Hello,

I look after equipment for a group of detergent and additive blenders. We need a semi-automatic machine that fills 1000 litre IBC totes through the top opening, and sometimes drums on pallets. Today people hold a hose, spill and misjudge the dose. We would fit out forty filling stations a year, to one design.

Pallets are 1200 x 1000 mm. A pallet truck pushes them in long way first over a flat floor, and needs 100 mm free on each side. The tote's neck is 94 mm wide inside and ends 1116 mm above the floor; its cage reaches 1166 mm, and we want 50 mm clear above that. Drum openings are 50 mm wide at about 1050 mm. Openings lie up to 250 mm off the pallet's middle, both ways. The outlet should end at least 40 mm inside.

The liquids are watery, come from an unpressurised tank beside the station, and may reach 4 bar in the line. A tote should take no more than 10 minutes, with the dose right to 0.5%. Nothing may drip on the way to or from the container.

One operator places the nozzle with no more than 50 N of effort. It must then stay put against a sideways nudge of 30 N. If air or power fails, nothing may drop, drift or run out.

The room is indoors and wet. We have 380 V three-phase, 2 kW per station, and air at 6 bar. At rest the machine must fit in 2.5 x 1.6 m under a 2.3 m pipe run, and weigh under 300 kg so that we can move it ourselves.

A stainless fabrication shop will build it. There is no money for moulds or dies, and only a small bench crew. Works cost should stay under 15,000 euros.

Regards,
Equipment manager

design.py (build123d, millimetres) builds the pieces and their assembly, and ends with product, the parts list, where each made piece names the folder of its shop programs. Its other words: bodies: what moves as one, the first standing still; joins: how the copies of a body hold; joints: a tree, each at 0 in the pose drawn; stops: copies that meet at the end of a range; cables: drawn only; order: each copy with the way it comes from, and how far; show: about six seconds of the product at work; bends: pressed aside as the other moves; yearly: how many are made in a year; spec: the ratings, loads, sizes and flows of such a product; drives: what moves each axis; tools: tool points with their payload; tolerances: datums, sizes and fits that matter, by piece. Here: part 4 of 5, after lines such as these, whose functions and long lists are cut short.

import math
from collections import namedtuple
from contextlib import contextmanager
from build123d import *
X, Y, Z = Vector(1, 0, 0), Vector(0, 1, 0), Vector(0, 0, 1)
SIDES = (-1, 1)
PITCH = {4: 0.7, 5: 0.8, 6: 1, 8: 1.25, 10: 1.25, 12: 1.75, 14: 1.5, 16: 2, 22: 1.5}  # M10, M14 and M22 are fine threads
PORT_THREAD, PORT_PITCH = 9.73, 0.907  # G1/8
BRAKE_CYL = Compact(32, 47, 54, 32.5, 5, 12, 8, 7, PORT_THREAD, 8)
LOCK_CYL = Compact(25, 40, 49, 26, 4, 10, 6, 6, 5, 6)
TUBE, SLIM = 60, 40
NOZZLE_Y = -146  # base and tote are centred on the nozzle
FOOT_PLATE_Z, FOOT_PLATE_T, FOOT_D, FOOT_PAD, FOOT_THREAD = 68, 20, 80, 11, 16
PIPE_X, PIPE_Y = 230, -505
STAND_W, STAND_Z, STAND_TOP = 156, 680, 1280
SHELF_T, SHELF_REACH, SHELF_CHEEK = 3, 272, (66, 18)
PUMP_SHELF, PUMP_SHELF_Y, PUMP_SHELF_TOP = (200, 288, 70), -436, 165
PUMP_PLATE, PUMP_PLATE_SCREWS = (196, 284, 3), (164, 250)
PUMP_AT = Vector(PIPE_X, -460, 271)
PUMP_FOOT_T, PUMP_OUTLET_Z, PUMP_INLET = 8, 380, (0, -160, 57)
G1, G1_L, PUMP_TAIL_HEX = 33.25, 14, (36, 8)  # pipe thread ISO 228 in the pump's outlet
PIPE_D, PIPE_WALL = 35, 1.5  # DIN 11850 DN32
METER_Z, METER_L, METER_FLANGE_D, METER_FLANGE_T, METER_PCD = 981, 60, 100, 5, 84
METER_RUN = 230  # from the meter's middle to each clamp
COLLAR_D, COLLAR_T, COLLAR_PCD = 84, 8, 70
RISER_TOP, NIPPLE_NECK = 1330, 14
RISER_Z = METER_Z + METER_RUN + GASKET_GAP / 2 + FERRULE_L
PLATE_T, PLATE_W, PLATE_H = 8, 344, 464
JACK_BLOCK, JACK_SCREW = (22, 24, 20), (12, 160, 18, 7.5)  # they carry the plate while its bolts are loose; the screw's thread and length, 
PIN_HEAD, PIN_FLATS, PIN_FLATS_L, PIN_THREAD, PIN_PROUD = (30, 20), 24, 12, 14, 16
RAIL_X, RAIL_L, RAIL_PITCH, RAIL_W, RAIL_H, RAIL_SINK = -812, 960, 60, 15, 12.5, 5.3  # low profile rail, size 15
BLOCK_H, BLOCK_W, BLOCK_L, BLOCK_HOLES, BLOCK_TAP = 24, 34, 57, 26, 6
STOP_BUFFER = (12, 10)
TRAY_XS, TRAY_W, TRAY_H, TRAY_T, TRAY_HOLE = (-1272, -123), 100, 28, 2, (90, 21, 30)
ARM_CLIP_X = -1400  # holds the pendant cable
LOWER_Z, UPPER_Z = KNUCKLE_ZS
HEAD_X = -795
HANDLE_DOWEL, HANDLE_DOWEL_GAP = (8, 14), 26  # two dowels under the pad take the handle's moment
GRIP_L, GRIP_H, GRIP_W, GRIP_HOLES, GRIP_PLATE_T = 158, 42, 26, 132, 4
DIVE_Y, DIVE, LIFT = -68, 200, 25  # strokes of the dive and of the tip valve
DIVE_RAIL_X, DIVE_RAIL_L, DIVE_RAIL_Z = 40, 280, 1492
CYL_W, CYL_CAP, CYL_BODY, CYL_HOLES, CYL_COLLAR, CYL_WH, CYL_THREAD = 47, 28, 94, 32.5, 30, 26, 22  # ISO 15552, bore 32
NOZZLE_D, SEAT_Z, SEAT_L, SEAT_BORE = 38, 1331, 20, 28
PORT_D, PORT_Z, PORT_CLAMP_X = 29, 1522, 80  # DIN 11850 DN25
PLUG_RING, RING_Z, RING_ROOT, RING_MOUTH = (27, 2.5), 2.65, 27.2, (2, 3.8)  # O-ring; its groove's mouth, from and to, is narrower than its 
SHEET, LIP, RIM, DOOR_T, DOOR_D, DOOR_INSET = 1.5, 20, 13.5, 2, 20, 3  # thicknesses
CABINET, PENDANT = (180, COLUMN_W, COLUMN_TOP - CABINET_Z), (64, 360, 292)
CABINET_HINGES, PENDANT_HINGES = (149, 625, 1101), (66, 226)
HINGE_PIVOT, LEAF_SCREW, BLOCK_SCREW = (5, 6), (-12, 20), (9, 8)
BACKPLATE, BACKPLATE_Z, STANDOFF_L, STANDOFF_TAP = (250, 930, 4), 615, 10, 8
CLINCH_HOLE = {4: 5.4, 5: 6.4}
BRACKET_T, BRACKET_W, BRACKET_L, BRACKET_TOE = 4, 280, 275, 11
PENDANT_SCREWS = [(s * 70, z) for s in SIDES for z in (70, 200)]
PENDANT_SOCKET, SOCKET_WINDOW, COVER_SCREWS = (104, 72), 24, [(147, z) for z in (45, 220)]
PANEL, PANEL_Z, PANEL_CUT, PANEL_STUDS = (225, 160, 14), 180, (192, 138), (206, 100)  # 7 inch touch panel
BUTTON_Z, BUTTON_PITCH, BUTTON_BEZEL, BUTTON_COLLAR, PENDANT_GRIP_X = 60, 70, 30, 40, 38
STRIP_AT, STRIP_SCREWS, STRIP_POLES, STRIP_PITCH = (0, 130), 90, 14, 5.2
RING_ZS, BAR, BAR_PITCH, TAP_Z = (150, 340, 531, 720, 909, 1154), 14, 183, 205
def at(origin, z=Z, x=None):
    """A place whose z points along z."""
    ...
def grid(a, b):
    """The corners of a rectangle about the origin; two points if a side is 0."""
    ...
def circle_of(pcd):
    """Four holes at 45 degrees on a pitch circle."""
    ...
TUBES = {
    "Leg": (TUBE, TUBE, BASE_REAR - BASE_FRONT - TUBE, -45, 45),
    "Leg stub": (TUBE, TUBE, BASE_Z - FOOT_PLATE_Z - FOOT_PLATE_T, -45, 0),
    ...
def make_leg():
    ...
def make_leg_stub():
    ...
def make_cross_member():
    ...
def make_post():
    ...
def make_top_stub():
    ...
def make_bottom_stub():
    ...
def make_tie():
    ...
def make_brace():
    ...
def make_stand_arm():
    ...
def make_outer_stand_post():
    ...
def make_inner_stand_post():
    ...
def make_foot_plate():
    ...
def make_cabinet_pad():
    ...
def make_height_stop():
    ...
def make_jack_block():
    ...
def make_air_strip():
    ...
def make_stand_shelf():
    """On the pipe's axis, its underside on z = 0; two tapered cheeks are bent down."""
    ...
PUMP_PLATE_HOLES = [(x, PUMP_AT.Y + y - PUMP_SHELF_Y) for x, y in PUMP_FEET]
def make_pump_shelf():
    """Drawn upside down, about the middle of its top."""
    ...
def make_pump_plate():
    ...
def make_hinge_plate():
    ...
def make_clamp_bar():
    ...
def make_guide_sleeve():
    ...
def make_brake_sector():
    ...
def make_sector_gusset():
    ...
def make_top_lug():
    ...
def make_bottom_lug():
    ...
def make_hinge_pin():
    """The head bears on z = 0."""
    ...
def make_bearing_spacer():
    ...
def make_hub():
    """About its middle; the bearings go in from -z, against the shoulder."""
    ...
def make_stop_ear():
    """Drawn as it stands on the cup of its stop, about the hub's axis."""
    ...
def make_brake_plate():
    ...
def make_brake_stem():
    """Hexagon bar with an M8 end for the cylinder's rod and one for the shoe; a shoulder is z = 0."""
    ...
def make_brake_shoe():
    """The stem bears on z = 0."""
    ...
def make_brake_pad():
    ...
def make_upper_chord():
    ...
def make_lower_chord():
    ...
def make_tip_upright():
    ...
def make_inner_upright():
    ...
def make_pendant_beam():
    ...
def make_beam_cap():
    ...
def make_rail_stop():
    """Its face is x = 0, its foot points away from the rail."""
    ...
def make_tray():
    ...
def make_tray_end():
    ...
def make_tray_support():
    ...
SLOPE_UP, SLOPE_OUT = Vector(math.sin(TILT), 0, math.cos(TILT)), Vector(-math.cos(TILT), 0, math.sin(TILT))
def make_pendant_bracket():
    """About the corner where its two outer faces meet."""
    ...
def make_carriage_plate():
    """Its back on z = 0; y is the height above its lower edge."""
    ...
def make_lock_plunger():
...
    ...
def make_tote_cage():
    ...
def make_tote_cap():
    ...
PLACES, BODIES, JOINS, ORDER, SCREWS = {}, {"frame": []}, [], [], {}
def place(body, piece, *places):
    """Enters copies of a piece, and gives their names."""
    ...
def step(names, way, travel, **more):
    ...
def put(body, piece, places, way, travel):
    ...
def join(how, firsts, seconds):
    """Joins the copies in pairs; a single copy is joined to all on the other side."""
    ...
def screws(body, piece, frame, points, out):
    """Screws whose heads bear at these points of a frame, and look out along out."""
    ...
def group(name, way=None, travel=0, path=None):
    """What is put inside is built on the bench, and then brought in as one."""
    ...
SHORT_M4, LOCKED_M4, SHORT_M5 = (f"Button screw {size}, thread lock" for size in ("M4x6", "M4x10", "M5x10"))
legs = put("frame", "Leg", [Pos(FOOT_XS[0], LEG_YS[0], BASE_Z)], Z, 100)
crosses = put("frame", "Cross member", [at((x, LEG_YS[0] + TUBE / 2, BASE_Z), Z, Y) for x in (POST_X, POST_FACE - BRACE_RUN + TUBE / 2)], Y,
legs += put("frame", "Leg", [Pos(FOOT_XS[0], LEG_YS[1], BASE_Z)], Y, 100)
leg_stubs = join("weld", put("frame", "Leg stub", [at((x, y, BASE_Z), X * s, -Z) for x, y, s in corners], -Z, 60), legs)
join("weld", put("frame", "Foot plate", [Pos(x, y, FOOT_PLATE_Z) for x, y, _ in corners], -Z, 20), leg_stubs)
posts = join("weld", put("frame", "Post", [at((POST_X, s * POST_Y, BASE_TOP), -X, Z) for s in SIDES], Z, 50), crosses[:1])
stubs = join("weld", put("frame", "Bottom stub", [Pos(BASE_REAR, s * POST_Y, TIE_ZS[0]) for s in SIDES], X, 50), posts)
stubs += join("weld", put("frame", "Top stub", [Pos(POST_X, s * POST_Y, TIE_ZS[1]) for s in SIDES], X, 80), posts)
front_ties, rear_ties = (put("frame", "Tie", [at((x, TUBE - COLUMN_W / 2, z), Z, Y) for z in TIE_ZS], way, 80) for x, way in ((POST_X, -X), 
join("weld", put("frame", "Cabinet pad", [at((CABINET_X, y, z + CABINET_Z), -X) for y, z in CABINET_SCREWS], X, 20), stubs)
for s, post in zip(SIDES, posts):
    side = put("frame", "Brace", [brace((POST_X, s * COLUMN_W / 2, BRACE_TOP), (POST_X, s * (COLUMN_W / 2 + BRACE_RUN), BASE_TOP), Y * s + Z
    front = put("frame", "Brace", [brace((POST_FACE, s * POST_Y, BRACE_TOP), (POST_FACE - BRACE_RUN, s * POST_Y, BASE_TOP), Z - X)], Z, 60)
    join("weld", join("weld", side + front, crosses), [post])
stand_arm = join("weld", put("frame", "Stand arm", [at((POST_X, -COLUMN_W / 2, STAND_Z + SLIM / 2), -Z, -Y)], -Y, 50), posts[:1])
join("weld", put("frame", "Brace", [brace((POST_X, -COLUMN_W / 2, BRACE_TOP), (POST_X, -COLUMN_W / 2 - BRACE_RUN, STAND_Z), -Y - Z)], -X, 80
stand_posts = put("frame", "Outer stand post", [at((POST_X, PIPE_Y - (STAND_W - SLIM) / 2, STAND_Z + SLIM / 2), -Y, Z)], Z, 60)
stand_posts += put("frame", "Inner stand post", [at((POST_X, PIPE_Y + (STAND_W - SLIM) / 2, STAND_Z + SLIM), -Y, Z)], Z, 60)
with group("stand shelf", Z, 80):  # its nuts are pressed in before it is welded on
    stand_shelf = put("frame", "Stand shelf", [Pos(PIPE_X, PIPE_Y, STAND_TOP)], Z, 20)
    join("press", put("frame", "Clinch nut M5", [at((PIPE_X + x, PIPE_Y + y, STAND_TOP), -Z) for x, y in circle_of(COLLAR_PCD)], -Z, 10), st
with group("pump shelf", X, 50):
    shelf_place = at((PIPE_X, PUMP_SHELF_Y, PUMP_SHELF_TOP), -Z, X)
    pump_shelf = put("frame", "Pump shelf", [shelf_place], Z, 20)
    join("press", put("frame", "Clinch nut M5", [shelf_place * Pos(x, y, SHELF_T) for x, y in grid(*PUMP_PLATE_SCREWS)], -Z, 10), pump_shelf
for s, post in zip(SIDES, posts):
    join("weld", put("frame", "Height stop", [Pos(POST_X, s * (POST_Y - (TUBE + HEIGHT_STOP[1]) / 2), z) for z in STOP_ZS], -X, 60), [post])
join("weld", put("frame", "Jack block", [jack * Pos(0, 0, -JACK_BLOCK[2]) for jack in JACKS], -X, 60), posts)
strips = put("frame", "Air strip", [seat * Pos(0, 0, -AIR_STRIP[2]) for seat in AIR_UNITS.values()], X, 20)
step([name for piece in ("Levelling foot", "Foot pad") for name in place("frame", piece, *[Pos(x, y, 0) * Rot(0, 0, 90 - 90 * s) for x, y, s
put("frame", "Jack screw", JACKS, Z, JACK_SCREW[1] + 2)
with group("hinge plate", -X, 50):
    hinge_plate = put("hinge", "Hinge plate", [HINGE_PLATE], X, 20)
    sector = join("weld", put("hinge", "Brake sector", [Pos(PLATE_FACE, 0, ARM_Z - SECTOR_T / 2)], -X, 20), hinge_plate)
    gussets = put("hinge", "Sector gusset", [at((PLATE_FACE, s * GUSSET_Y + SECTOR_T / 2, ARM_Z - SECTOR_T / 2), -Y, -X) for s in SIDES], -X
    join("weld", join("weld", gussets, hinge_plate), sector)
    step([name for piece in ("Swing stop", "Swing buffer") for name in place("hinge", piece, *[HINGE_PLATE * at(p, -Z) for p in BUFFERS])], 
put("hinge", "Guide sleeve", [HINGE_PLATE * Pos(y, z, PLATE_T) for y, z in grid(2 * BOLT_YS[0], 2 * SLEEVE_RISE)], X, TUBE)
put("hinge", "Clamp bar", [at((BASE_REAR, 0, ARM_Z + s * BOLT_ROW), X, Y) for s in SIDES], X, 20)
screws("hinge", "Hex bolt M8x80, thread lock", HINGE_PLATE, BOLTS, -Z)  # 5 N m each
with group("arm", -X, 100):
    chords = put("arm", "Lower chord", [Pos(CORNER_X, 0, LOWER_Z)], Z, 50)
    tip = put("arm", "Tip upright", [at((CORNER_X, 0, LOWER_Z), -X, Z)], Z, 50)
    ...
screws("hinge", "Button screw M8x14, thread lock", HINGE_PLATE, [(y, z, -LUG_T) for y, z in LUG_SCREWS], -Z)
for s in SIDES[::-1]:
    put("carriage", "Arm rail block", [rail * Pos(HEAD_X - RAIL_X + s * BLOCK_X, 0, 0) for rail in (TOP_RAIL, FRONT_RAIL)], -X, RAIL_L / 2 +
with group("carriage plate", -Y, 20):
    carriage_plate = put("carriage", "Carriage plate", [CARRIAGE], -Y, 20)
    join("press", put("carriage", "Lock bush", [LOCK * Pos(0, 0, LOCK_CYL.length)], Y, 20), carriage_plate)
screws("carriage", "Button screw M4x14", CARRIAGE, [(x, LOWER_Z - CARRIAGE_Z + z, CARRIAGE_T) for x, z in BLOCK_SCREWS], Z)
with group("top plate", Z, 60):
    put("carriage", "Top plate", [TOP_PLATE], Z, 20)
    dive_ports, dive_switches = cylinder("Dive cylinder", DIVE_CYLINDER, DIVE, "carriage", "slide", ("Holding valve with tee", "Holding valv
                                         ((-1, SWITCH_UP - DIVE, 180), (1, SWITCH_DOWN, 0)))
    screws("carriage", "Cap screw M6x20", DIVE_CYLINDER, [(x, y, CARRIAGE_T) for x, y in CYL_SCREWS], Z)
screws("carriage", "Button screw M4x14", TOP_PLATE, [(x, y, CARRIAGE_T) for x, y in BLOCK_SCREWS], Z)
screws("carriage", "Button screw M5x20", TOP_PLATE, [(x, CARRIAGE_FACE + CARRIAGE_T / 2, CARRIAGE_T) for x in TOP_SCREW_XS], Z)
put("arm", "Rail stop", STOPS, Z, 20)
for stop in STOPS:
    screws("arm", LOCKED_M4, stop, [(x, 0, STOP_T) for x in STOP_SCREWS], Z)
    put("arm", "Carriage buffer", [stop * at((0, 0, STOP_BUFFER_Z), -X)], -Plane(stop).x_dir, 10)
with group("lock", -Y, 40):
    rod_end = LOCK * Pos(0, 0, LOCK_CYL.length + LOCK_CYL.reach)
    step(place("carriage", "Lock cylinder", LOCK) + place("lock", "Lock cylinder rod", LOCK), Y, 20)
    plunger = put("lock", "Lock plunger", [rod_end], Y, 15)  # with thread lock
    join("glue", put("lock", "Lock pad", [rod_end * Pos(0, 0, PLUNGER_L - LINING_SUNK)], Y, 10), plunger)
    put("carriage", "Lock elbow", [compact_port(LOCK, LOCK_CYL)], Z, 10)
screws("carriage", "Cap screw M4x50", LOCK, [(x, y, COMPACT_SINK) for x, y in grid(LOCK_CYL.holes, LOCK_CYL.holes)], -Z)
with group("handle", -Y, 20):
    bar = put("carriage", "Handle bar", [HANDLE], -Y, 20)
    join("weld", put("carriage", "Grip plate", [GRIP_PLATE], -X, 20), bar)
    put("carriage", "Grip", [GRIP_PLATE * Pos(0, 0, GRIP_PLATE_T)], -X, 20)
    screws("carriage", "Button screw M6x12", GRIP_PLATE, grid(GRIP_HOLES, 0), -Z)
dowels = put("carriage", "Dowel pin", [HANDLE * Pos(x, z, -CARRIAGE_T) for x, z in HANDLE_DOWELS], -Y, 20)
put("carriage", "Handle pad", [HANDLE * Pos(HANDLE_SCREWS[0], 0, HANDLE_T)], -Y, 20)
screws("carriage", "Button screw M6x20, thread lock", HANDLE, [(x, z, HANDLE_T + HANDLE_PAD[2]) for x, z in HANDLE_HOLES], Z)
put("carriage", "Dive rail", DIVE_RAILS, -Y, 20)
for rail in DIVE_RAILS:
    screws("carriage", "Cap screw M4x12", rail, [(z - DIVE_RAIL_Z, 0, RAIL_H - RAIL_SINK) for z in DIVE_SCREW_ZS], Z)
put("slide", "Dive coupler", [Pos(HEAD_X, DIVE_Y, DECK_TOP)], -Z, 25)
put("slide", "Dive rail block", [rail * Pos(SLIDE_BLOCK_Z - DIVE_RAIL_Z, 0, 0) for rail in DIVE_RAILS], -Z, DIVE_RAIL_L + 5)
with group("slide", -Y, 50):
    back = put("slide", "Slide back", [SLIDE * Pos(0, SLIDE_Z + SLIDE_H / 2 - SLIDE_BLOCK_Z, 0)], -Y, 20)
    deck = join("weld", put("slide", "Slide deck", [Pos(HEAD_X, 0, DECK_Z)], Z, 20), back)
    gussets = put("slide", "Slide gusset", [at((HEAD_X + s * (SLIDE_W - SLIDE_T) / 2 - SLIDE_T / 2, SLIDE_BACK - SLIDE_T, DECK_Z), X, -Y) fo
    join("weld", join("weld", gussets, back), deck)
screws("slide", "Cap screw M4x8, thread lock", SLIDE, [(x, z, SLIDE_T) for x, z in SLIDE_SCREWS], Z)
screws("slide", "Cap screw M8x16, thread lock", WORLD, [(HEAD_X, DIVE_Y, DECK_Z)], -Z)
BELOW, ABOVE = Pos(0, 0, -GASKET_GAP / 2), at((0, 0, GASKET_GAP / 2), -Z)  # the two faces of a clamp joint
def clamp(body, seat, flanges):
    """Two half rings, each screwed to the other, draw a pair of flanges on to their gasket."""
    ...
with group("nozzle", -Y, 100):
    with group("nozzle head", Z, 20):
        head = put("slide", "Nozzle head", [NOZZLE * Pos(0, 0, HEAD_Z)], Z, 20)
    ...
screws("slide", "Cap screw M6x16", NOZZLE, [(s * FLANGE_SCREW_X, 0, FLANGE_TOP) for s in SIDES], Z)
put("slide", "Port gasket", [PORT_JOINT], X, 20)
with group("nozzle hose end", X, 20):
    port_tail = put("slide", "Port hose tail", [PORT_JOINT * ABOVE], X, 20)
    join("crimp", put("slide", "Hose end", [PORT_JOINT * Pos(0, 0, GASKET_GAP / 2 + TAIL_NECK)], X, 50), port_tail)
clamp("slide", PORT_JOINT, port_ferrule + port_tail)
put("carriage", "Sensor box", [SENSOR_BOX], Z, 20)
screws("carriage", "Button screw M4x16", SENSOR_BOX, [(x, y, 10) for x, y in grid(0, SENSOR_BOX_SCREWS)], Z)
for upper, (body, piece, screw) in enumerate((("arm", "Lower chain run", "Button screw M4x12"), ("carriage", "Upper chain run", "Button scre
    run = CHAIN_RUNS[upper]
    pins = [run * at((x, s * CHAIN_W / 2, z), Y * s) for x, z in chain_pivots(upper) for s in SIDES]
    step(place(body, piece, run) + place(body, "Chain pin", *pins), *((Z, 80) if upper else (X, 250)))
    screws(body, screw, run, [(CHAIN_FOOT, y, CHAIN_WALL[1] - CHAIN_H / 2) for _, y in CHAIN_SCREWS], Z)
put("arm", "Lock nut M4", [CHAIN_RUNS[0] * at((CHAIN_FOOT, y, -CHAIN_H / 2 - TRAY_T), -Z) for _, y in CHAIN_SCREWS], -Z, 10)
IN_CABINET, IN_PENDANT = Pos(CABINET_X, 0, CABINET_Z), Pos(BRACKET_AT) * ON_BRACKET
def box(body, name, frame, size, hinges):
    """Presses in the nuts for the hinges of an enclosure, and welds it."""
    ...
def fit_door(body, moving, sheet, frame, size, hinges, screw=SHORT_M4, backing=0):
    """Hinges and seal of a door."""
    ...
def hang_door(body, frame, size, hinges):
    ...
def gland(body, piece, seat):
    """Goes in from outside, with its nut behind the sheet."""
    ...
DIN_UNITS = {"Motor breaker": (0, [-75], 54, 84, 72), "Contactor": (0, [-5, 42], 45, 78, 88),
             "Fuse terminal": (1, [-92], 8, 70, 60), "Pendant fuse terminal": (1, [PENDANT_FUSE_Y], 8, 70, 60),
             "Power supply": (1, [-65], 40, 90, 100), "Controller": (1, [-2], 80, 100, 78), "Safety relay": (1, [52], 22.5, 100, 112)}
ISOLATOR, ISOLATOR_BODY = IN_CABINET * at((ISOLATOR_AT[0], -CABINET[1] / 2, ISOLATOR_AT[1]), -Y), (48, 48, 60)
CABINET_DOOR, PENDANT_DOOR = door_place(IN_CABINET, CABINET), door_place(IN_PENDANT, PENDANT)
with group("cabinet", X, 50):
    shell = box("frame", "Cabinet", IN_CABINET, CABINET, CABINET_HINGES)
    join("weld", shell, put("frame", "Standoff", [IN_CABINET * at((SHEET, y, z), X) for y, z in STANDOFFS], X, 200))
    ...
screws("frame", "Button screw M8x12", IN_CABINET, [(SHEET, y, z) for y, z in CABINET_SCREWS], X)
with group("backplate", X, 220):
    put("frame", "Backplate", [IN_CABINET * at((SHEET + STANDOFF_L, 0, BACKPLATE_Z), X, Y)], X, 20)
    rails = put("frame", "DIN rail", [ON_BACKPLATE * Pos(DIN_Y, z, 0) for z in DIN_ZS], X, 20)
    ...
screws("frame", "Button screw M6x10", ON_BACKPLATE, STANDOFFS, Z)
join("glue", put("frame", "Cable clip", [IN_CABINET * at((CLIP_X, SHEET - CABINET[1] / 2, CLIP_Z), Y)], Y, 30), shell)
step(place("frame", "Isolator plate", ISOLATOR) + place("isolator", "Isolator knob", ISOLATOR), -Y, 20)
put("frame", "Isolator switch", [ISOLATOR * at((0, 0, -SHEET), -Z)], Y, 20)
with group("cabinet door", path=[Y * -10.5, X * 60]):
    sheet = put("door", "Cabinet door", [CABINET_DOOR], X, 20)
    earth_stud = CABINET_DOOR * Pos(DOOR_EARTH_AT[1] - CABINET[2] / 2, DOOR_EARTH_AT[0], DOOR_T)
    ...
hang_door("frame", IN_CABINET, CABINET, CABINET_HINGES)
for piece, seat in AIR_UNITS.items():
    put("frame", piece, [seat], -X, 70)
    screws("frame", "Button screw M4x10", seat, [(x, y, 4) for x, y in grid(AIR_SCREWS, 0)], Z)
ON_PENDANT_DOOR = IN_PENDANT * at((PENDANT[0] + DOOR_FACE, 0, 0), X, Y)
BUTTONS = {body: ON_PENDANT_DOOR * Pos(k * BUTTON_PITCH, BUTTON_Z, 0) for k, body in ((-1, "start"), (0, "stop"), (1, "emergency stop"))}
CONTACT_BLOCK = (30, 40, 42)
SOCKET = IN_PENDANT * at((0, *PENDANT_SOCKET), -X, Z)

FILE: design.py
with group("pendant", SLOPE_OUT, 50):
    shell = box("arm", "Pendant", IN_PENDANT, PENDANT, PENDANT_HINGES)
    join("weld", put("arm", "Weld stud", [IN_PENDANT * at((SHEET, STRIP_AT[0] + y, STRIP_AT[1]), X) for y, _ in grid(STRIP_SCREWS, 0)], SLOPE_OUT, 20), shell)
    join("press", put("arm", "Clinch nut M5", [IN_PENDANT * at((SHEET, y, z), X) for y, z in PENDANT_SCREWS], SLOPE_OUT, 5), shell)
    put("arm", "Grip", [IN_PENDANT * at((PENDANT_GRIP_X, 0, 0), -Z, Y)], -SLOPE_UP, 20)
    screws("arm", "Button screw M6x12", IN_PENDANT, [(PENDANT_GRIP_X, y, SHEET) for y, _ in grid(GRIP_HOLES, 0)], Z)
    gland("arm", "Pendant socket", SOCKET)
    join("snap", put("arm", "Blanking plug", [IN_PENDANT * at((0, y, z), -X) for y, z in PENDANT_BLANKS], -SLOPE_OUT, 10), shell)
    put("arm", "Terminal strip", [IN_PENDANT * at((SHEET + STUD_FLANGE, *STRIP_AT), X, Y)], SLOPE_OUT, 20)
    put("arm", "Lock nut M4", [IN_PENDANT * at((SHEET + STUD_FLANGE + 4, STRIP_AT[0] + y, STRIP_AT[1]), X) for y, _ in grid(STRIP_SCREWS, 0)], SLOPE_OUT, 12)
    with group("pendant door", SLOPE_OUT, 60):
        sheet = put("arm", "Pendant door", [PENDANT_DOOR], SLOPE_OUT, 20)
        join("weld", put("arm", "Weld bush", [ON_PENDANT_DOOR * at((y, z, -DOOR_T), -Z) for y, z in COVER_SCREWS], -SLOPE_OUT, 20), sheet)
        fit_door("arm", "arm", sheet, IN_PENDANT, PENDANT, PENDANT_HINGES)
        step([name for piece in ("Touch panel", "Screen") for name in place("arm", piece, ON_PENDANT_DOOR * Pos(0, PANEL_Z, 0))], SLOPE_OUT, 40)
        put("arm", "Lock nut M4", [ON_PENDANT_DOOR * at((y, PANEL_Z + z, -DOOR_T), -Z) for y, z in grid(*PANEL_STUDS)], -SLOPE_OUT, 12)
        for body, seat in BUTTONS.items():
            name = body.capitalize() + " button"
            collar = [] if body == "emergency stop" else place("arm", name + " collar", seat)
            step(place("arm", name + " body", seat) + collar + place(body, name + " head", seat), SLOPE_OUT, 20)
            put("arm", name + " contacts", [seat * at((0, 0, -DOOR_T), -Z)], -SLOPE_OUT, 20)
    hang_door("arm", IN_PENDANT, PENDANT, PENDANT_HINGES)
    screws("arm", "Button screw M4x10", IN_PENDANT, [(0, y, z) for y, z in COVER_SCREWS], -X)
screws("arm", SHORT_M5, IN_PENDANT, [(-BRACKET_T, y, z) for y, z in PENDANT_SCREWS], -X)
PLUG, ARM_CLIP = SOCKET * Pos(0, 0, SOCKET_FLANGE[1]), at((ARM_CLIP_X, SLIM / 2, UPPER_Z), Y)
put("arm", "Pendant plug", [PLUG], -SLOPE_OUT, 15)
join("glue", put("arm", "Arm cable clip", [ARM_CLIP], Y, 20), chords[1:])

# Pump and metering line; the flow goes upward
PUMP, PIPE = Pos(PUMP_AT), Pos(PIPE_X, PIPE_Y, 0)
METER = PIPE * Pos(0, 0, METER_Z)
PIPE_JOINTS = [METER * at((0, 0, s * METER_RUN), Z * s, -Y) for s in SIDES]
PUMP_BASE = Pos(PIPE_X, PUMP_SHELF_Y, PUMP_SHELF_TOP)
put("frame", "Pump plate", [PUMP_BASE], Z, 20)
screws("frame", SHORT_M5, PUMP_BASE, [(x, y, PUMP_PLATE[2]) for x, y in grid(*PUMP_PLATE_SCREWS)], Z)
step([name for piece in ("casing", "lantern", "motor", "cowl") for name in place("frame", f"Pump {piece}", PUMP)] + place("impeller", "Pump rotor", PUMP), Z, 200)
screws("frame", "Hex bolt M8x25", PUMP_BASE, [(x, y, PUMP_PLATE[2] + PUMP_FOOT_T) for x, y in PUMP_PLATE_HOLES], Z)
put("frame", "Lock nut M8", [PUMP_BASE * at(p, -Z) for p in PUMP_PLATE_HOLES], -Z, 16)
with group("pump hose", Z, 20):  # screwed into the pump with thread sealant
    pump_tail = put("frame", "Pump hose tail", [Pos(PUMP_AT + PUMP_PORT)], Z, 20)
    pump_hose = join("crimp", put("frame", "Pump hose", [PIPE * Pos(0, 0, PUMP_OUTLET_Z)], Z, 50), pump_tail)
    pipe_ends = join("crimp", put("frame", "Meter hose tail", [PIPE_JOINTS[0] * ABOVE], Z, 50), pump_hose)
with group("riser", Z, 90):
    riser = put("frame", "Riser", [PIPE * Pos(0, 0, RISER_Z)], Z, 20)
    join("weld", put("frame", "Riser collar", [PIPE * Pos(0, 0, STAND_TOP + SHELF_T)], Z, 60), riser)
    pipe_ends += join("weld", put("frame", "Pipe ferrule", [PIPE_JOINTS[1] * ABOVE], -Z, 20), riser)
    nipple = join("weld", put("frame", "Hose nipple", [PIPE * Pos(0, 0, RISER_TOP)], Z, 20), riser)
screws("frame", "Button screw M5x14, thread lock", PIPE, [(x, y, STAND_TOP + SHELF_T + COLLAR_T) for x, y in circle_of(COLLAR_PCD)], Z)
join("crimp", put("frame", "Hose end", [PIPE * Pos(0, 0, RISER_TOP + NIPPLE_NECK)], Z, 50), nipple)
ferrules = []
with group("meter", -Y, 150):
    put("frame", "Flow meter", [METER], Z, 20)
    for s, seat in zip(SIDES, PIPE_JOINTS):
        face = METER * at((0, 0, s * METER_L / 2), Z * s)
        put("frame", "Meter O-ring", [face * Pos(0, 0, -1)], Z * s, 10)
        with group(f"meter pipe {len(ferrules) + 1}", Z * s, 20):
            pipe = put("frame", "Meter pipe", [face], Z, 20)
            join("weld", put("frame", "Meter flange", [face], Z * -s, 20), pipe)
            ferrules += join("weld", put("frame", "Pipe ferrule", [seat * BELOW], Z * s, 20), pipe)
        screws("frame", "Button screw M6x12", face, [(x, y, METER_FLANGE_T) for x, y in circle_of(METER_PCD)], Z)
        put("frame", "Pipe gasket", [seat], Z * s, 10)
for seat, *flanges in zip(PIPE_JOINTS, ferrules, pipe_ends):
    clamp("frame", seat, flanges)

# The tote is set down between the legs
TOTE_AT = Pos(HEAD_X, NOZZLE_Y, 0)
tote = [name for piece in ("Tote pallet", "Tote bottle", "Tote cage") for name in place("frame", piece, TOTE_AT)]
tote += place("frame", "Tote tap", TOTE_AT * Pos(TAP_X + 25, 0, TAP_Z + 28))
step(tote + place("tote cap", "Tote cap", TOTE_AT), -X, 1300)


def copies(piece, shape):
    return [spot * shape for spot in PLACES[piece]]


if __name__ == "__main__":
    assembly = Compound(children=[
        *copies("Leg", make_leg()),  # Leg
        *copies("Cross member", make_cross_member()),  # Cross member
        *copies("Leg stub", make_leg_stub()),  # Leg stub
        *copies("Foot plate", make_foot_plate()),  # Foot plate
        *copies("Post", make_post()),  # Post
        *copies("Bottom stub", make_bottom_stub()),  # Bottom stub
        *copies("Top stub", make_top_stub()),  # Top stub
        *copies("Tie", make_tie()),  # Tie
        *copies("Cabinet pad", make_cabinet_pad()),  # Cabinet pad
        *copies("Brace", make_brace()),  # Brace
        *copies("Stand arm", make_stand_arm()),  # Stand arm
        *copies("Outer stand post", make_outer_stand_post()),  # Outer stand post
        *copies("Inner stand post", make_inner_stand_post()),  # Inner stand post
        *copies("Stand shelf", make_stand_shelf()),  # Stand shelf
        *copies("Clinch nut M5", make_clinch_nut(5)),  # Clinch nut M5
        *copies("Pump shelf", make_pump_shelf()),  # Pump shelf
        *copies("Height stop", make_height_stop()),  # Height stop
        *copies("Jack block", make_jack_block()),  # Jack block
        *copies("Air strip", make_air_strip()),  # Air strip
        *copies("Levelling foot", make_levelling_foot()),  # Levelling foot
        *copies("Foot pad", make_foot_pad()),  # Foot pad
        *copies("Jack screw", make_jack_screw()),  # Jack screw
        *copies("Hinge plate", make_hinge_plate()),  # Hinge plate
        *copies("Brake sector", make_brake_sector()),  # Brake sector
        *copies("Sector gusset", make_sector_gusset()),  # Sector gusset
        *copies("Swing stop", make_swing_stop()),  # Swing stop
        *copies("Swing buffer", make_swing_buffer()),  # Swing buffer
        *copies("Guide sleeve", make_guide_sleeve()),  # Guide sleeve
        *copies("Clamp bar", make_clamp_bar()),  # Clamp bar
        *copies("Hex bolt M8x80, thread lock", make_screw("ISO4017", 8, 80)),  # Hex bolt M8x80, thread lock
        *copies("Lower chord", make_lower_chord()),  # Lower chord
        *copies("Tip upright", make_tip_upright()),  # Tip upright
        *copies("Inner upright", make_inner_upright()),  # Inner upright
        *copies("Upper chord", make_upper_chord()),  # Upper chord
        *copies("Hub", make_hub()),  # Hub
        *copies("Stop ear", make_stop_ear()),  # Stop ear
        *copies("Tray support", make_tray_support()),  # Tray support
        *copies("Tray", make_tray()),  # Tray
        *copies("Tray end", make_tray_end()),  # Tray end
        *copies("Pendant beam", make_pendant_beam()),  # Pendant beam
        *copies("Beam cap", make_beam_cap()),  # Beam cap
        *copies("Pendant bracket", make_pendant_bracket()),  # Pendant bracket
        *copies("Bearing outer ring", make_bearing_outer()),  # Bearing outer ring
        *copies("Bearing inner ring", make_bearing_inner()),  # Bearing inner ring
        *copies("Circlip", make_circlip()),  # Circlip
        *copies("Hinge pin", make_hinge_pin()),  # Hinge pin
        *copies("Bottom lug", make_bottom_lug()),  # Bottom lug
        *copies("Bearing spacer", make_bearing_spacer()),  # Bearing spacer
        *copies("Top lug", make_top_lug()),  # Top lug
        *copies("Thin nut M14", make_thin_nut(14)),  # Thin nut M14
        *copies("Tray grommet", make_grommet(TRAY_HOLE[2], 27, TRAY_T)),  # Tray grommet
        *copies("Arm rail", make_rail(RAIL_L)),  # Arm rail
        *copies("Cap screw M4x12", make_screw("ISO4762", 4, 12)),  # Cap screw M4x12
        *copies("Brake plate", make_brake_plate()),  # Brake plate
        *copies("Brake cylinder", make_compact_cylinder(BRAKE_CYL)),  # Brake cylinder
        *copies("Brake cylinder rod", make_compact_rod(BRAKE_CYL)),  # Brake cylinder rod
        *copies("Cap screw M5x55", make_screw("ISO4762", 5, 55)),  # Cap screw M5x55
        *copies("Brake tee", make_air_fitting(BRAKE_FITTING, (X, -X))),  # Brake tee
        *copies("Brake stem", make_brake_stem()),  # Brake stem
        *copies("Brake shoe", make_brake_shoe()),  # Brake shoe
        *copies("Brake pad", make_brake_pad()),  # Brake pad
        *copies("Button screw M5x10, thread lock", make_screw("ISO7380", 5, 10)),  # Button screw M5x10, thread lock
        *copies("Brake elbow", make_air_fitting(BRAKE_FITTING)),  # Brake elbow
        *copies("Button screw M8x14, thread lock", make_screw("ISO7380", 8, 14)),  # Button screw M8x14, thread lock
        *copies("Arm rail block", make_rail_block()),  # Arm rail block
        *copies("Carriage plate", make_carriage_plate()),  # Carriage plate
        *copies("Lock bush", make_lock_bush()),  # Lock bush
        *copies("Button screw M4x14", make_screw("ISO7380", 4, 14)),  # Button screw M4x14
        *copies("Top plate", make_top_plate()),  # Top plate
        *copies("Dive cylinder barrel", make_cylinder_barrel(DIVE)),  # Dive cylinder barrel
        *copies("Dive cylinder front cap", make_cylinder_cap(True)),  # Dive cylinder front cap
        *copies("Dive cylinder rear cap", make_cylinder_cap(False)),  # Dive cylinder rear cap
        *copies("Dive cylinder sleeve screw", make_sleeve_screw()),  # Dive cylinder sleeve screw
        *copies("Dive cylinder rod", make_cylinder_rod(DIVE)),  # Dive cylinder rod
        *copies("Holding valve with tee", make_holding_valve(X, Y)),  # Holding valve with tee
        *copies("Holding valve", make_holding_valve(X)),  # Holding valve
        *copies("Thin nut M10", make_thin_nut(10)),  # Thin nut M10
        *copies("Cylinder switch", make_cylinder_switch()),  # Cylinder switch
        *copies("Cap screw M6x20", make_screw("ISO4762", 6, 20)),  # Cap screw M6x20
        *copies("Button screw M5x20", make_screw("ISO7380", 5, 20)),  # Button screw M5x20
        *copies("Rail stop", make_rail_stop()),  # Rail stop
        *copies("Button screw M4x10, thread lock", make_screw("ISO7380", 4, 10)),  # Button screw M4x10, thread lock
        *copies("Carriage buffer", make_buffer(STOP_BUFFER, 4, 5)),  # Carriage buffer
        *copies("Lock cylinder", make_compact_cylinder(LOCK_CYL)),  # Lock cylinder
        *copies("Lock cylinder rod", make_compact_rod(LOCK_CYL)),  # Lock cylinder rod
        *copies("Lock plunger", make_lock_plunger()),  # Lock plunger
        *copies("Lock pad", make_lock_pad()),  # Lock pad
        *copies("Lock elbow", make_air_fitting(ELBOW)),  # Lock elbow
        *copies("Cap screw M4x50", make_screw("ISO4762", 4, 50)),  # Cap screw M4x50
        *copies("Handle bar", make_handle_bar()),  # Handle bar
        *copies("Grip plate", make_grip_plate()),  # Grip plate
        *copies("Grip", make_grip()),  # Grip
        *copies("Button screw M6x12", make_screw("ISO7380", 6, 12)),  # Button screw M6x12
        *copies("Dowel pin", make_dowel()),  # Dowel pin
        *copies("Handle pad", make_handle_pad()),  # Handle pad
        *copies("Button screw M6x20, thread lock", make_screw("ISO7380", 6, 20)),  # Button screw M6x20, thread lock
        *copies("Dive rail", make_rail(DIVE_RAIL_L)),  # Dive rail
        *copies("Dive coupler", make_dive_coupler()),  # Dive coupler
        *copies("Dive rail block", make_rail_block()),  # Dive rail block
        *copies("Slide back", make_slide_back()),  # Slide back
        *copies("Slide deck", make_slide_deck()),  # Slide deck
        *copies("Slide gusset", make_slide_gusset()),  # Slide gusset
        *copies("Cap screw M4x8, thread lock", make_screw("ISO4762", 4, 8)),  # Cap screw M4x8, thread lock
        *copies("Cap screw M8x16, thread lock", make_screw("ISO4762", 8, 16)),  # Cap screw M8x16, thread lock
        *copies("Nozzle head", make_nozzle_head()),  # Nozzle head
        *copies("Nozzle flange", make_nozzle_flange()),  # Nozzle flange
        *copies("Rod seal", make_rod_seal()),  # Rod seal
        *copies("Guide bush", make_guide_bush()),  # Guide bush
        *copies("Gland nut", make_gland_nut()),  # Gland nut
        *copies("Head gasket", make_clamp_gasket(NOZZLE_D)),  # Head gasket
        *copies("Nozzle tube", make_nozzle_tube()),  # Nozzle tube
        *copies("Nozzle seat", make_nozzle_seat()),  # Nozzle seat
        *copies("Head ferrule", make_ferrule(NOZZLE_D)),  # Head ferrule
        *copies("Nozzle port", make_nozzle_port()),  # Nozzle port
        *copies("Port ferrule", make_ferrule(PORT_D)),  # Port ferrule
        *copies("Clamp half", make_clamp_half()),  # Clamp half
        *copies("Cap screw M5x16", make_screw("ISO4762", 5, 16)),  # Cap screw M5x16
        *copies("Nozzle plug", make_nozzle_plug()),  # Nozzle plug
        *copies("Plug O-ring", make_o_ring(*PLUG_RING)),  # Plug O-ring
        *copies("Plug cone", make_plug_cone()),  # Plug cone
        *copies("Valve rod", make_valve_rod()),  # Valve rod
        *copies("Valve coupler", make_valve_coupler()),  # Valve coupler
        *copies("Valve post", make_valve_post()),  # Valve post
        *copies("Valve cylinder barrel", make_cylinder_barrel(LIFT)),  # Valve cylinder barrel
        *copies("Valve cylinder front cap", make_cylinder_cap(True)),  # Valve cylinder front cap
        *copies("Valve cylinder rear cap", make_cylinder_cap(False)),  # Valve cylinder rear cap
        *copies("Valve cylinder sleeve screw", make_sleeve_screw()),  # Valve cylinder sleeve screw
        *copies("Valve cylinder rod", make_cylinder_rod(LIFT)),  # Valve cylinder rod
        *copies("Air throttle", make_air_fitting(THROTTLE)),  # Air throttle
        *copies("Cylinder plate", make_cylinder_plate()),  # Cylinder plate
        *copies("Cap screw M6x16", make_screw("ISO4762", 6, 16)),  # Cap screw M6x16

        *copies("Cap screw M5x70", make_screw("ISO4762", 5, 70)),  # Cap screw M5x70
        *copies("Port gasket", make_clamp_gasket(PORT_D)),  # Port gasket
        *copies("Port hose tail", make_hose_tail(PORT_D)),  # Port hose tail
        *copies("Hose end", make_hose_end()),  # Hose end
        *copies("Sensor box", make_sensor_box()),  # Sensor box
        *copies("Button screw M4x16", make_screw("ISO7380", 4, 16)),  # Button screw M4x16
        *copies("Lower chain run", make_chain_run(upper=False)),  # Lower chain run
        *copies("Chain pin", make_chain_pin()),  # Chain pin
        *copies("Button screw M4x12", make_screw("ISO7380", 4, 12)),  # Button screw M4x12
        *copies("Upper chain run", make_chain_run(upper=True)),  # Upper chain run
        *copies("Lock nut M4", make_lock_nut(4)),  # Lock nut M4
        *copies("Cabinet wrapper", make_cabinet_wrapper()),  # Cabinet wrapper
        *copies("Clinch nut M4", make_clinch_nut(4)),  # Clinch nut M4
        *copies("Cabinet floor", make_cabinet_floor()),  # Cabinet floor
        *copies("Cabinet roof", make_cabinet_roof()),  # Cabinet roof
        *copies("Standoff", make_standoff()),  # Standoff
        *copies("Weld stud", make_weld_stud()),  # Weld stud
        *copies("Earth lug", make_earth_lug()),  # Earth lug
        *copies("Cable entry", make_cable_entry()),  # Cable entry
        *copies("Button screw M4x10", make_screw("ISO7380", 4, 10)),  # Button screw M4x10
        *copies("Power inlet", make_power_inlet()),  # Power inlet
        *copies("Panel nut M22", make_panel_nut(22)),  # Panel nut M22
        *copies("Cable gland", make_cable_gland(8)),  # Cable gland
        *copies("Panel nut M16", make_panel_nut(16)),  # Panel nut M16
        *copies("Air inlet", make_air_inlet()),  # Air inlet
        *copies("Exhaust silencer", make_exhaust_silencer()),  # Exhaust silencer
        *copies("Button screw M8x12", make_screw("ISO7380", 8, 12)),  # Button screw M8x12
        *copies("Backplate", make_backplate()),  # Backplate
        *copies("DIN rail", make_din_rail()),  # DIN rail
        *copies("Button screw M4x6, thread lock", make_screw("ISO7380", 4, 6)),  # Button screw M4x6, thread lock
        *copies("Motor breaker", make_din_unit(*DIN_UNITS["Motor breaker"][2:])),  # Motor breaker
        *copies("Contactor", make_din_unit(*DIN_UNITS["Contactor"][2:])),  # Contactor
        *copies("Fuse terminal", make_din_unit(*DIN_UNITS["Fuse terminal"][2:])),  # Fuse terminal
        *copies("Pendant fuse terminal", make_din_unit(*DIN_UNITS["Pendant fuse terminal"][2:])),  # Pendant fuse terminal
        *copies("Power supply", make_din_unit(*DIN_UNITS["Power supply"][2:])),  # Power supply
        *copies("Controller", make_din_unit(*DIN_UNITS["Controller"][2:])),  # Controller
        *copies("Safety relay", make_din_unit(*DIN_UNITS["Safety relay"][2:])),  # Safety relay
        *copies("Terminals", make_terminals()),  # Terminals
        *copies("Signal terminals", make_signal_terminals()),  # Signal terminals
        *copies("Inverter", make_inverter()),  # Inverter
        *copies("Valve terminal", make_valve_terminal()),  # Valve terminal
        *copies("Wire duct", make_wire_duct()),  # Wire duct
        *copies("Cord clamp", make_cord_clamp()),  # Cord clamp
        *copies("Button screw M6x10", make_screw("ISO7380", 6, 10)),  # Button screw M6x10
        *copies("Cable clip", make_cable_clip(3)),  # Cable clip
        *copies("Isolator plate", make_isolator_plate()),  # Isolator plate
        *copies("Isolator knob", make_isolator_knob()),  # Isolator knob
        *copies("Isolator switch", make_contact_block(ISOLATOR_BODY)),  # Isolator switch
        *copies("Cabinet door", make_cabinet_door()),  # Cabinet door
        *copies("Latch body", make_latch_body()),  # Latch body
        *copies("Latch spindle", make_latch_spindle()),  # Latch spindle
        *copies("Latch tongue", make_latch_tongue()),  # Latch tongue
        *copies("Hex bolt M6x10", make_screw("ISO4017", 6, 10)),  # Hex bolt M6x10
        *copies("Hinge strip", make_hinge_strip()),  # Hinge strip
        *copies("Hinge block", make_hinge_block()),  # Hinge block
        *copies("Hinge leaf", make_hinge_leaf()),  # Hinge leaf
        *copies("Cabinet seal", make_door_seal(CABINET)),  # Cabinet seal
        *copies("Air service unit", make_air_service_unit()),  # Air service unit
        *copies("Air reservoir", make_air_reservoir()),  # Air reservoir
        *copies("Pendant wrapper", make_pendant_wrapper()),  # Pendant wrapper
        *copies("Pendant floor", make_pendant_floor()),  # Pendant floor
        *copies("Pendant roof", make_pendant_roof()),  # Pendant roof
        *copies("Pendant socket", make_pendant_socket()),  # Pendant socket
        *copies("Blanking plug", make_blanking_plug()),  # Blanking plug
        *copies("Terminal strip", make_terminal_strip()),  # Terminal strip
        *copies("Pendant door", make_pendant_door()),  # Pendant door
        *copies("Weld bush", make_weld_bush()),  # Weld bush
        *copies("Pendant seal", make_door_seal(PENDANT)),  # Pendant seal
        *copies("Touch panel", make_touch_panel()),  # Touch panel
        *copies("Screen", make_screen()),  # Screen
        *copies("Start button collar", make_button_collar()),  # Start button collar
        *copies("Start button body", make_button_body(BUTTON_BEZEL)),  # Start button body
        *copies("Start button head", make_button_cap()),  # Start button head
        *copies("Start button contacts", make_contact_block(CONTACT_BLOCK)),  # Start button contacts
        *copies("Stop button collar", make_button_collar()),  # Stop button collar
        *copies("Stop button body", make_button_body(BUTTON_BEZEL)),  # Stop button body
        *copies("Stop button head", make_button_cap()),  # Stop button head
        *copies("Stop button contacts", make_contact_block(CONTACT_BLOCK)),  # Stop button contacts
        *copies("Emergency stop button body", make_button_body(52)),  # Emergency stop button body
        *copies("Emergency stop button head", make_mushroom()),  # Emergency stop button head
        *copies("Emergency stop button contacts", make_contact_block(CONTACT_BLOCK)),  # Emergency stop button contacts
        *copies("Pendant plug", make_pendant_plug()),  # Pendant plug
        *copies("Arm cable clip", make_cable_clip(7)),  # Arm cable clip
        *copies("Pump plate", make_pump_plate()),  # Pump plate
        *copies("Pump casing", make_pump_casing()),  # Pump casing
        *copies("Pump lantern", make_pump_lantern()),  # Pump lantern
        *copies("Pump motor", make_pump_motor()),  # Pump motor
        *copies("Pump cowl", make_pump_cowl()),  # Pump cowl
        *copies("Pump rotor", make_pump_rotor()),  # Pump rotor
        *copies("Hex bolt M8x25", make_screw("ISO4017", 8, 25)),  # Hex bolt M8x25
        *copies("Lock nut M8", make_lock_nut(8)),  # Lock nut M8
        *copies("Pump hose tail", make_pump_hose_tail()),  # Pump hose tail
        *copies("Pump hose", make_pump_hose()),  # Pump hose
        *copies("Meter hose tail", make_hose_tail(PIPE_D)),  # Meter hose tail
        *copies("Riser", make_riser()),  # Riser
        *copies("Riser collar", make_riser_collar()),  # Riser collar
        *copies("Pipe ferrule", make_ferrule(PIPE_D)),  # Pipe ferrule
        *copies("Hose nipple", make_hose_nipple()),  # Hose nipple
        *copies("Button screw M5x14, thread lock", make_screw("ISO7380", 5, 14)),  # Button screw M5x14, thread lock
        *copies("Flow meter", make_flow_meter()),  # Flow meter
        *copies("Meter O-ring", make_o_ring(*METER_RING)),  # Meter O-ring
        *copies("Meter pipe", make_meter_pipe()),  # Meter pipe
        *copies("Meter flange", make_meter_flange()),  # Meter flange
        *copies("Pipe gasket", make_clamp_gasket(PIPE_D)),  # Pipe gasket
        *copies("Tote pallet", make_tote_pallet()),  # Tote pallet
        *copies("Tote bottle", make_tote_bottle()),  # Tote bottle
        *copies("Tote cage", make_tote_cage()),  # Tote cage
        *copies("Tote tap", make_tote_tap()),  # Tote tap
        *copies("Tote cap", make_tote_cap()),  # Tote cap
    ])


# ---------------------------------------------------------------- Pieces

FRAME_STEEL, WETTED_STEEL = "stainless steel 304", "stainless steel 316"
STAINLESS = {"material": "stainless steel", "finish": "stainless steel"}
BLACK, GREY, BLUE = "#16171a plastic", "light grey plastic", "#1238c8 rubber"


def thread(male, d, start, end, pitch=None):
    return {"male": male, "d": d, "pitch": pitch or PITCH[d], "from": list(start), "to": list(end)}


def tapped(d, points, z0, z1):
    return [thread(False, d, (x, y, z0), (x, y, z1)) for x, y in points]


def made(material, *names, finish="stainless steel"):
    return {name: {"folder": name.lower().replace(" ", "_"), "material": material, "finish": finish} for name in names}


def bought(sold_as, material, finish, grams, *threads, **more):
    return {"bought": sold_as, "material": material, "finish": finish, "grams": grams, **({"threads": list(threads)} if threads else {}), **more}


def cylinder_pieces(name, sold_as, stroke):
    port = thread(False, PORT_THREAD, (0, CYL_W / 2, -PORT_FROM_END), (0, CYL_W / 2 - 9, -PORT_FROM_END), PORT_PITCH)
    return {f"{name} barrel": bought(sold_as, "aluminium", "anodised aluminium", 90 + 2 * stroke, *tapped(5, CYL_SCREWS, -CYL_CAP, CYL_CAP - CYL_BODY - stroke)),
            f"{name} front cap": bought(sold_as, "aluminium", "dark grey paint", 140, port),
            f"{name} rear cap": bought(sold_as, "aluminium", "dark grey paint", 130, port),
            f"{name} sleeve screw": bought(sold_as, "stainless steel", "stainless steel", 10, *tapped(6, [(0, 0)], 0, -SLEEVE_TAP), thread(True, 5, (0, 0, -SLEEVE_L), (0, 0, -CYL_CAP - 12))),
            f"{name} rod": bought(sold_as, "stainless steel", "chrome", 110 + 0.9 * stroke, thread(True, 10, (0, 0, CYL_WH), (0, 0, CYL_WH + CYL_THREAD)))}


def compact_pieces(name, sold_as, size, grams):
    port, top = (0, size.width / 2, size.port_z), size.length + size.reach
    return {name: bought(sold_as, "aluminium", "anodised aluminium", grams[0], thread(False, size.port, port, Vector(port) - Y * 7, PITCH.get(size.port, PORT_PITCH))),
            f"{name} rod": bought(sold_as, "stainless steel", "chrome", grams[1], *tapped(size.thread, [(0, 0)], top, top - COMPACT_TAP))}


def button_pieces(name, sold_as, body, head, collar=False):
    return {f"{name} body": bought(sold_as, "PA6", body, 14, thread(True, 22, (0, 0, -DOOR_T), (0, 0, -12))),
            **({f"{name} collar": bought(sold_as, "PA6", head, 2)} if collar else {}),
            f"{name} head": bought(sold_as, "PA6", head, 8),
            f"{name} contacts": bought(sold_as, "PA6", GREY, 25, *tapped(22, [(0, 0)], 0, 15))}


def stud(d, length, pitch=None):
    return thread(True, d, (0, 0, 0), (0, 0, -length), pitch)


ARM_GUIDE = "stainless profile rail 15, low, 960 long, with two carriage blocks, 7.8 kN"
DIVE_GUIDE = "stainless profile rail 15, low, 280 long, with one carriage block, 7.8 kN"
PUMP_UNIT = "self-priming stainless 316 pump with motor 380 V 3 phase 1500 W 2850 rpm, mechanical seal, 8 m3/h at 25 m"
FOOT_UNIT, HINGE_UNIT = "stainless levelling foot M16 x 65, base 80 with a lug for a floor anchor M10, rubber pad, 800 kg", "enclosure hinge 180 degrees, stainless leaf and pin, die-cast block"
LATCH_UNIT, ISOLATOR_UNIT = "quarter-turn latch, square key, 90 degree stop", "main isolator switch 3 pole 400 V 25 A, red and yellow, lockable"
PANEL_UNIT, TOTE_UNIT = "touch screen display 7 inch 24 V 8 W", "IBC tote 1000 l on a plastic pallet"
STOP_UNIT, CHAIN_UNIT = "stop bumper M8, rubber 28 x 20 bonded into a stainless cup", "energy chain 54 x 18, radius 38, with end brackets"
BLOCK_THREADS = tapped(4, grid(BLOCK_HOLES, BLOCK_HOLES), BLOCK_H, BLOCK_H - BLOCK_TAP)

PIECES = {
    **made(FRAME_STEEL, *TUBES, "Foot plate", "Cabinet pad", "Height stop", "Jack block", "Air strip", "Stand shelf", "Pump shelf", "Pump plate", "Hinge plate", "Guide sleeve", "Clamp bar", "Brake sector", "Sector gusset", "Top lug", "Bottom lug",
           "Hinge pin", "Bearing spacer", "Hub", "Stop ear", "Brake plate", "Brake stem", "Beam cap", "Rail stop", "Tray", "Tray end", "Tray support", "Pendant bracket",
           "Carriage plate", "Lock plunger", "Top plate", "Handle bar", "Handle pad", "Grip plate", "Slide back", "Slide gusset", "Slide deck", "Dive coupler", "Valve coupler", "Nozzle flange", "Valve post",
           "Cylinder plate", "Riser collar", "Cabinet wrapper", "Cabinet roof", "Cabinet floor", "Cabinet door", "Hinge strip", "Pendant wrapper", "Pendant roof", "Pendant floor", "Pendant door"),
    **made(WETTED_STEEL, "Nozzle tube", "Nozzle port", "Nozzle seat", "Nozzle plug", "Plug cone", "Valve rod", "Nozzle head", "Gland nut", "Meter pipe", "Riser", "Meter flange", "Hose nipple"),
    **made("PTFE", "Guide bush", finish="white plastic"),
    **made("aluminium 6061-T6", "Brake shoe", finish="black anodised aluminium"),
    **made("rubber NBR", "Brake pad", "Lock pad", finish="black rubber"),
    **made("galvanised steel DX51D", "Backplate", finish="zinc steel"),
    **{name: {"bought": f"{standard} M{d}x{length}", **STAINLESS} for name, (standard, d, length) in SCREWS.items()},
    **{f"Clinch nut M{d}": {"bought": f"CLINCH M{d}", **STAINLESS} for d in CLINCH_HOLE},  # the hardened kind, for stainless sheet
    **{f"Lock nut M{d}": {"bought": f"ISO10511 M{d}", **STAINLESS} for d in (4, 8)},
    **{f"Thin nut M{d}": {"bought": f"ISO4035 M{d}x{PITCH[d]}", **STAINLESS} for d in (10, PIN_THREAD)},
    "Dowel pin": {"bought": f"ISO2338 {HANDLE_DOWEL[0]}x{HANDLE_DOWEL[1]}", **STAINLESS},
    "Bearing outer ring": {"bought": "BEARING 6205", **STAINLESS},
    "Bearing inner ring": {"bought": "BEARING 6205", **STAINLESS},
    "Plug O-ring": {"bought": f"ORING {PLUG_RING[0]}x{PLUG_RING[1]}", "material": "rubber FKM", "finish": "black rubber"},
    "Meter O-ring": {"bought": f"ORING {METER_RING[0]}x{METER_RING[1]}", "material": "rubber FKM", "finish": "black rubber"},
    "Standoff": bought("stainless weld spacer 15 x 10, tapped M6", "stainless steel", "stainless steel", 12, *tapped(6, [(0, 0)], STANDOFF_L, STANDOFF_L - STANDOFF_TAP)),
    "Weld stud": bought("stainless weld stud M4 x 12, flange 14", "stainless steel", "stainless steel", 2.4, thread(True, 4, (0, 0, STUD_FLANGE), (0, 0, STUD_L))),
    "Weld bush": bought("stainless weld spacer 10 x 81.5, tapped M4", "stainless steel", "stainless steel", 49, *tapped(4, [(0, 0)], WELD_BUSH_L, WELD_BUSH_L - WELD_BUSH_TAP)),
    "Cord clamp": bought("strain relief cable clamp, cable 7", "PA6", GREY, 2),
    "Cable clip": bought("self-adhesive cable clip", "PA6", GREY, 0.5),
    "Arm cable clip": bought("self-adhesive cable clip, cable 7", "PA6", GREY, 1.2),
    "Blanking plug": bought("snap-in blanking plug for a hole of 6", "LDPE", BLACK, 0.2),
    "Circlip": bought("internal circlip DIN 472 52 x 2", "stainless spring steel 301", "stainless steel", 8, flexible=True),
    "Levelling foot": bought(FOOT_UNIT, "stainless steel", "polished stainless steel", 520, thread(True, FOOT_THREAD, (0, 0, 44), (0, 0, 110))),
    "Foot pad": bought(FOOT_UNIT, "rubber NBR", "black rubber", 85),
    "Jack screw": bought("stainless hexagon screw M12 x 160, threaded up to its head", "stainless steel", "stainless steel", 140, stud(*JACK_SCREW[:2])),
    "Swing stop": bought(STOP_UNIT, "stainless steel", "stainless steel", 34, stud(8, PLATE_T)),
    "Swing buffer": bought(STOP_UNIT, "rubber NBR", "grey rubber", 11),
    "Earth lug": bought("ring terminal M4, 2.5 mm2", "copper", "tin", 1.6),
    "Carriage buffer": bought("rubber buffer 12 x 10, stud M4", "rubber NR", "grey rubber", 3, stud(4, 5)),
    "Lock bush": bought("sintered bronze bush 16 x 22 x 25, oil-filled", "sintered bronze", "bronze", 30),
    "Tray grommet": bought("grommet 30 x 27 for a wall of 2", "rubber EPDM", "grey rubber", 2),
    "Grip": bought("bridge handle 132, two inserts M6", "PA6-GF30", BLACK, 80, *tapped(6, grid(GRIP_HOLES, 0), 0, 14)),
    "Arm rail": bought(ARM_GUIDE, "stainless steel 420", "ground steel", 1200),
    "Arm rail block": bought(ARM_GUIDE, "stainless steel 420", "ground steel", 150, *BLOCK_THREADS),
    "Dive rail": bought(DIVE_GUIDE, "stainless steel 420", "ground steel", 350),
    "Dive rail block": bought(DIVE_GUIDE, "stainless steel 420", "ground steel", 150, *BLOCK_THREADS),
    **cylinder_pieces("Dive cylinder", "ISO air cylinder 32 x 200, magnetic piston, cushioned, 483 N at 0.6 MPa", DIVE),
    **cylinder_pieces("Valve cylinder", "ISO air cylinder 32 x 25, magnetic piston, double-acting with a return spring, 483 N at 0.6 MPa", LIFT),
    **compact_pieces("Brake cylinder", "compact air cylinder 32 x 10, spring return, inside thread M8, 450 N at 0.6 MPa", BRAKE_CYL, (240, 70)),
    **compact_pieces("Lock cylinder", "compact air cylinder 25 x 10, spring return, inside thread M6, 270 N at 0.6 MPa", LOCK_CYL, (156, 40)),
    "Air throttle": bought("one-way flow control elbow G1/8, tube 6", "nickel-plated brass", "nickel", 22, stud(PORT_THREAD, 6, PORT_PITCH)),
    **{f"Holding valve{tee}": bought(f"piloted check valve with one-way flow control G1/8, tube 6, pilot tube 4{tee}", "nickel-plated brass", "nickel", 30, stud(PORT_THREAD, 6, PORT_PITCH))
       for tee in ("", " with tee")},
    **{f"Brake {kind}": bought(f"push-in {kind} G1/8, tube 4", "nickel-plated brass", "nickel", 14, stud(PORT_THREAD, 4, PORT_PITCH)) for kind in ("tee", "elbow")},
    "Lock elbow": bought("push-in elbow M5, tube 4", "nickel-plated brass", "nickel", 6, stud(5, 4)),
    "Air service unit": bought("air service unit G1/4, 6 bar: lockable shut-off valve, filter regulator with gauge and drain, pressure switch, soft-start and dump valve 24 V 2 W",
                               "aluminium", "grey paint", 950),
    "Air reservoir": bought("stainless air reservoir 0.3 l, 16 bar, with check valve and bleed cock", "stainless steel", "stainless steel", 560),
    "Cylinder switch": bought("magnetic position sensor for a T-slot, 24 V PNP, with clamp screw", "PA6", "grey plastic", 8),
    "Sensor box": bought("sensor distributor 3 x M8, 24 V", "PA6", "grey plastic", 35),
    "Lower chain run": bought(CHAIN_UNIT, "PA6-GF30", BLACK, 125),
    "Upper chain run": bought(CHAIN_UNIT, "PA6-GF30", BLACK, 135),
    "Chain pin": bought(CHAIN_UNIT, "PA6", "#e8c81e plastic", 0.4),
    "Head ferrule": bought("weld ferrule DIN 32676 1.5 inch", WETTED_STEEL, "polished stainless steel", 55),
    "Port ferrule": bought("weld ferrule DIN 32676 DN25", WETTED_STEEL, "polished stainless steel", 70),
    "Pipe ferrule": bought("weld ferrule DIN 32676 DN32", WETTED_STEEL, "polished stainless steel", 62),
    "Head gasket": bought("clamp gasket 1.5 inch FKM", "rubber FKM", "black rubber", 4),
    "Port gasket": bought("clamp gasket DN25 FKM", "rubber FKM", "black rubber", 5),
    "Pipe gasket": bought("clamp gasket DN32 FKM", "rubber FKM", "black rubber", 4),
    "Clamp half": bought("half of a bolted sanitary clamp 50.5", "stainless steel", "polished stainless steel", 36,
                         thread(False, 5, (-CLAMP_SCREW, CLAMP_GAP / 2, 0), (-CLAMP_SCREW, CLAMP_GAP / 2 + CLAMP_EAR, 0))),
    "Port hose tail": bought("clamp hose tail DN25, hose 25", WETTED_STEEL, "polished stainless steel", 140),
    "Meter hose tail": bought("clamp hose tail DN32, hose 25", WETTED_STEEL, "polished stainless steel", 170),
    "Pump hose tail": bought("hose tail G1, hose 25", WETTED_STEEL, "polished stainless steel", 160, stud(G1, G1_L, 2.309)),
    "Hose end": bought("crimped end of the chemical hose 25 x 35", "rubber EPDM", BLUE, 60),
    "Pump hose": bought("reinforced chemical hose 25 x 36, 10 bar, crimped ends", "rubber EPDM", BLUE, 280),
    "Rod seal": bought("rod seal 10 x 18 x 5 FKM", "rubber FKM", "black rubber", 1.5),
    "Flow meter": bought("magnetic flow meter DN32, PFA liner, 24 V 6 W, pulse output", WETTED_STEEL, "stainless steel", 3200,
                         *[t for s in SIDES for t in tapped(6, circle_of(METER_PCD), s * METER_L / 2, s * (METER_L / 2 - 6))]),
    "Pump casing": bought(PUMP_UNIT, WETTED_STEEL, "#a4a4a8 stainless steel", 2600, thread(False, G1, PUMP_PORT, PUMP_PORT - Z * (G1_L + 2), 2.309)),
    "Pump lantern": bought(PUMP_UNIT, "aluminium", "#8c8c90 paint", 2500),
    "Pump motor": bought(PUMP_UNIT, "cast iron", "#6c6d71 paint", 13000),
    "Pump cowl": bought(PUMP_UNIT, "steel", "#96979b paint", 400),
    "Pump rotor": bought(PUMP_UNIT, WETTED_STEEL, "stainless steel", 3500),
    "Cabinet seal": bought("door seal, EPDM foam 12 x 8, cabinet", "foam", "black rubber", 60),
    "Pendant seal": bought("door seal, EPDM foam 12 x 8, pendant", "foam", "black rubber", 24),
    "Hinge leaf": bought(HINGE_UNIT, "stainless steel", "stainless steel", 22),
    "Hinge block": bought(HINGE_UNIT, "zinc", "#16171a paint", 52, *[thread(False, 4, (BLOCK_SCREW[0] - HINGE_PIVOT[0], HINGE_PIVOT[1] + DOOR_INSET, s * BLOCK_SCREW[1]),
                                                                      (BLOCK_SCREW[0] - HINGE_PIVOT[0], HINGE_PIVOT[1] + DOOR_INSET - 6, s * BLOCK_SCREW[1])) for s in SIDES]),
    "Latch body": bought(LATCH_UNIT, "stainless steel", "chrome", 50, stud(22, LOCK_DEPTH - 1)),
    "Latch spindle": bought(LATCH_UNIT, "stainless steel", "stainless steel", 17, *tapped(6, [(0, 0)], 0.2 - LOCK_DEPTH - TONGUE_T, 14 - LOCK_DEPTH - TONGUE_T)),
    "Latch tongue": bought("ramped cam for a square spindle 8, 39 long", "stainless steel", "stainless steel", 26),
    "Panel nut M22": bought("panel nut M22 x 1.5", "stainless steel", "stainless steel", 10, *tapped(22, [(0, 0)], 0, 5)),
    "Panel nut M16": bought("panel nut M16 x 1.5", "stainless steel", "stainless steel", 7, thread(False, 16, (0, 0, 0), (0, 0, 5), 1.5)),
    "Cable gland": bought("cable gland M16 x 1.5, cable 4.5 to 10", "PA6", GREY, 8, stud(16, 8, 1.5)),
    "Power inlet": bought("mains inlet plug for a panel, 5 pole 400 V 16 A, keyed", "nickel-plated brass", "nickel", 70, stud(22, 16)),
    "Air inlet": bought("bulkhead push-in fitting M16 x 1.5, tube 6", "nickel-plated brass", "nickel", 35, stud(16, 14, 1.5)),
    "Exhaust silencer": bought("bulkhead push-in fitting M16 x 1.5, tube 6, with a sintered silencer", "nickel-plated brass", "nickel", 50, stud(16, 14, 1.5)),
    "Pendant socket": bought("panel socket M12, 17 pole, A-coded, 30 V 1.5 A, IP67", "nickel-plated brass", "nickel", 22, stud(16, SOCKET_TAIL, 1.5),
                             thread(False, PLUG_THREAD[0], (0, 0, SOCKET_FLANGE[1]), (0, 0, SOCKET_FLANGE[1] - 9), 1)),
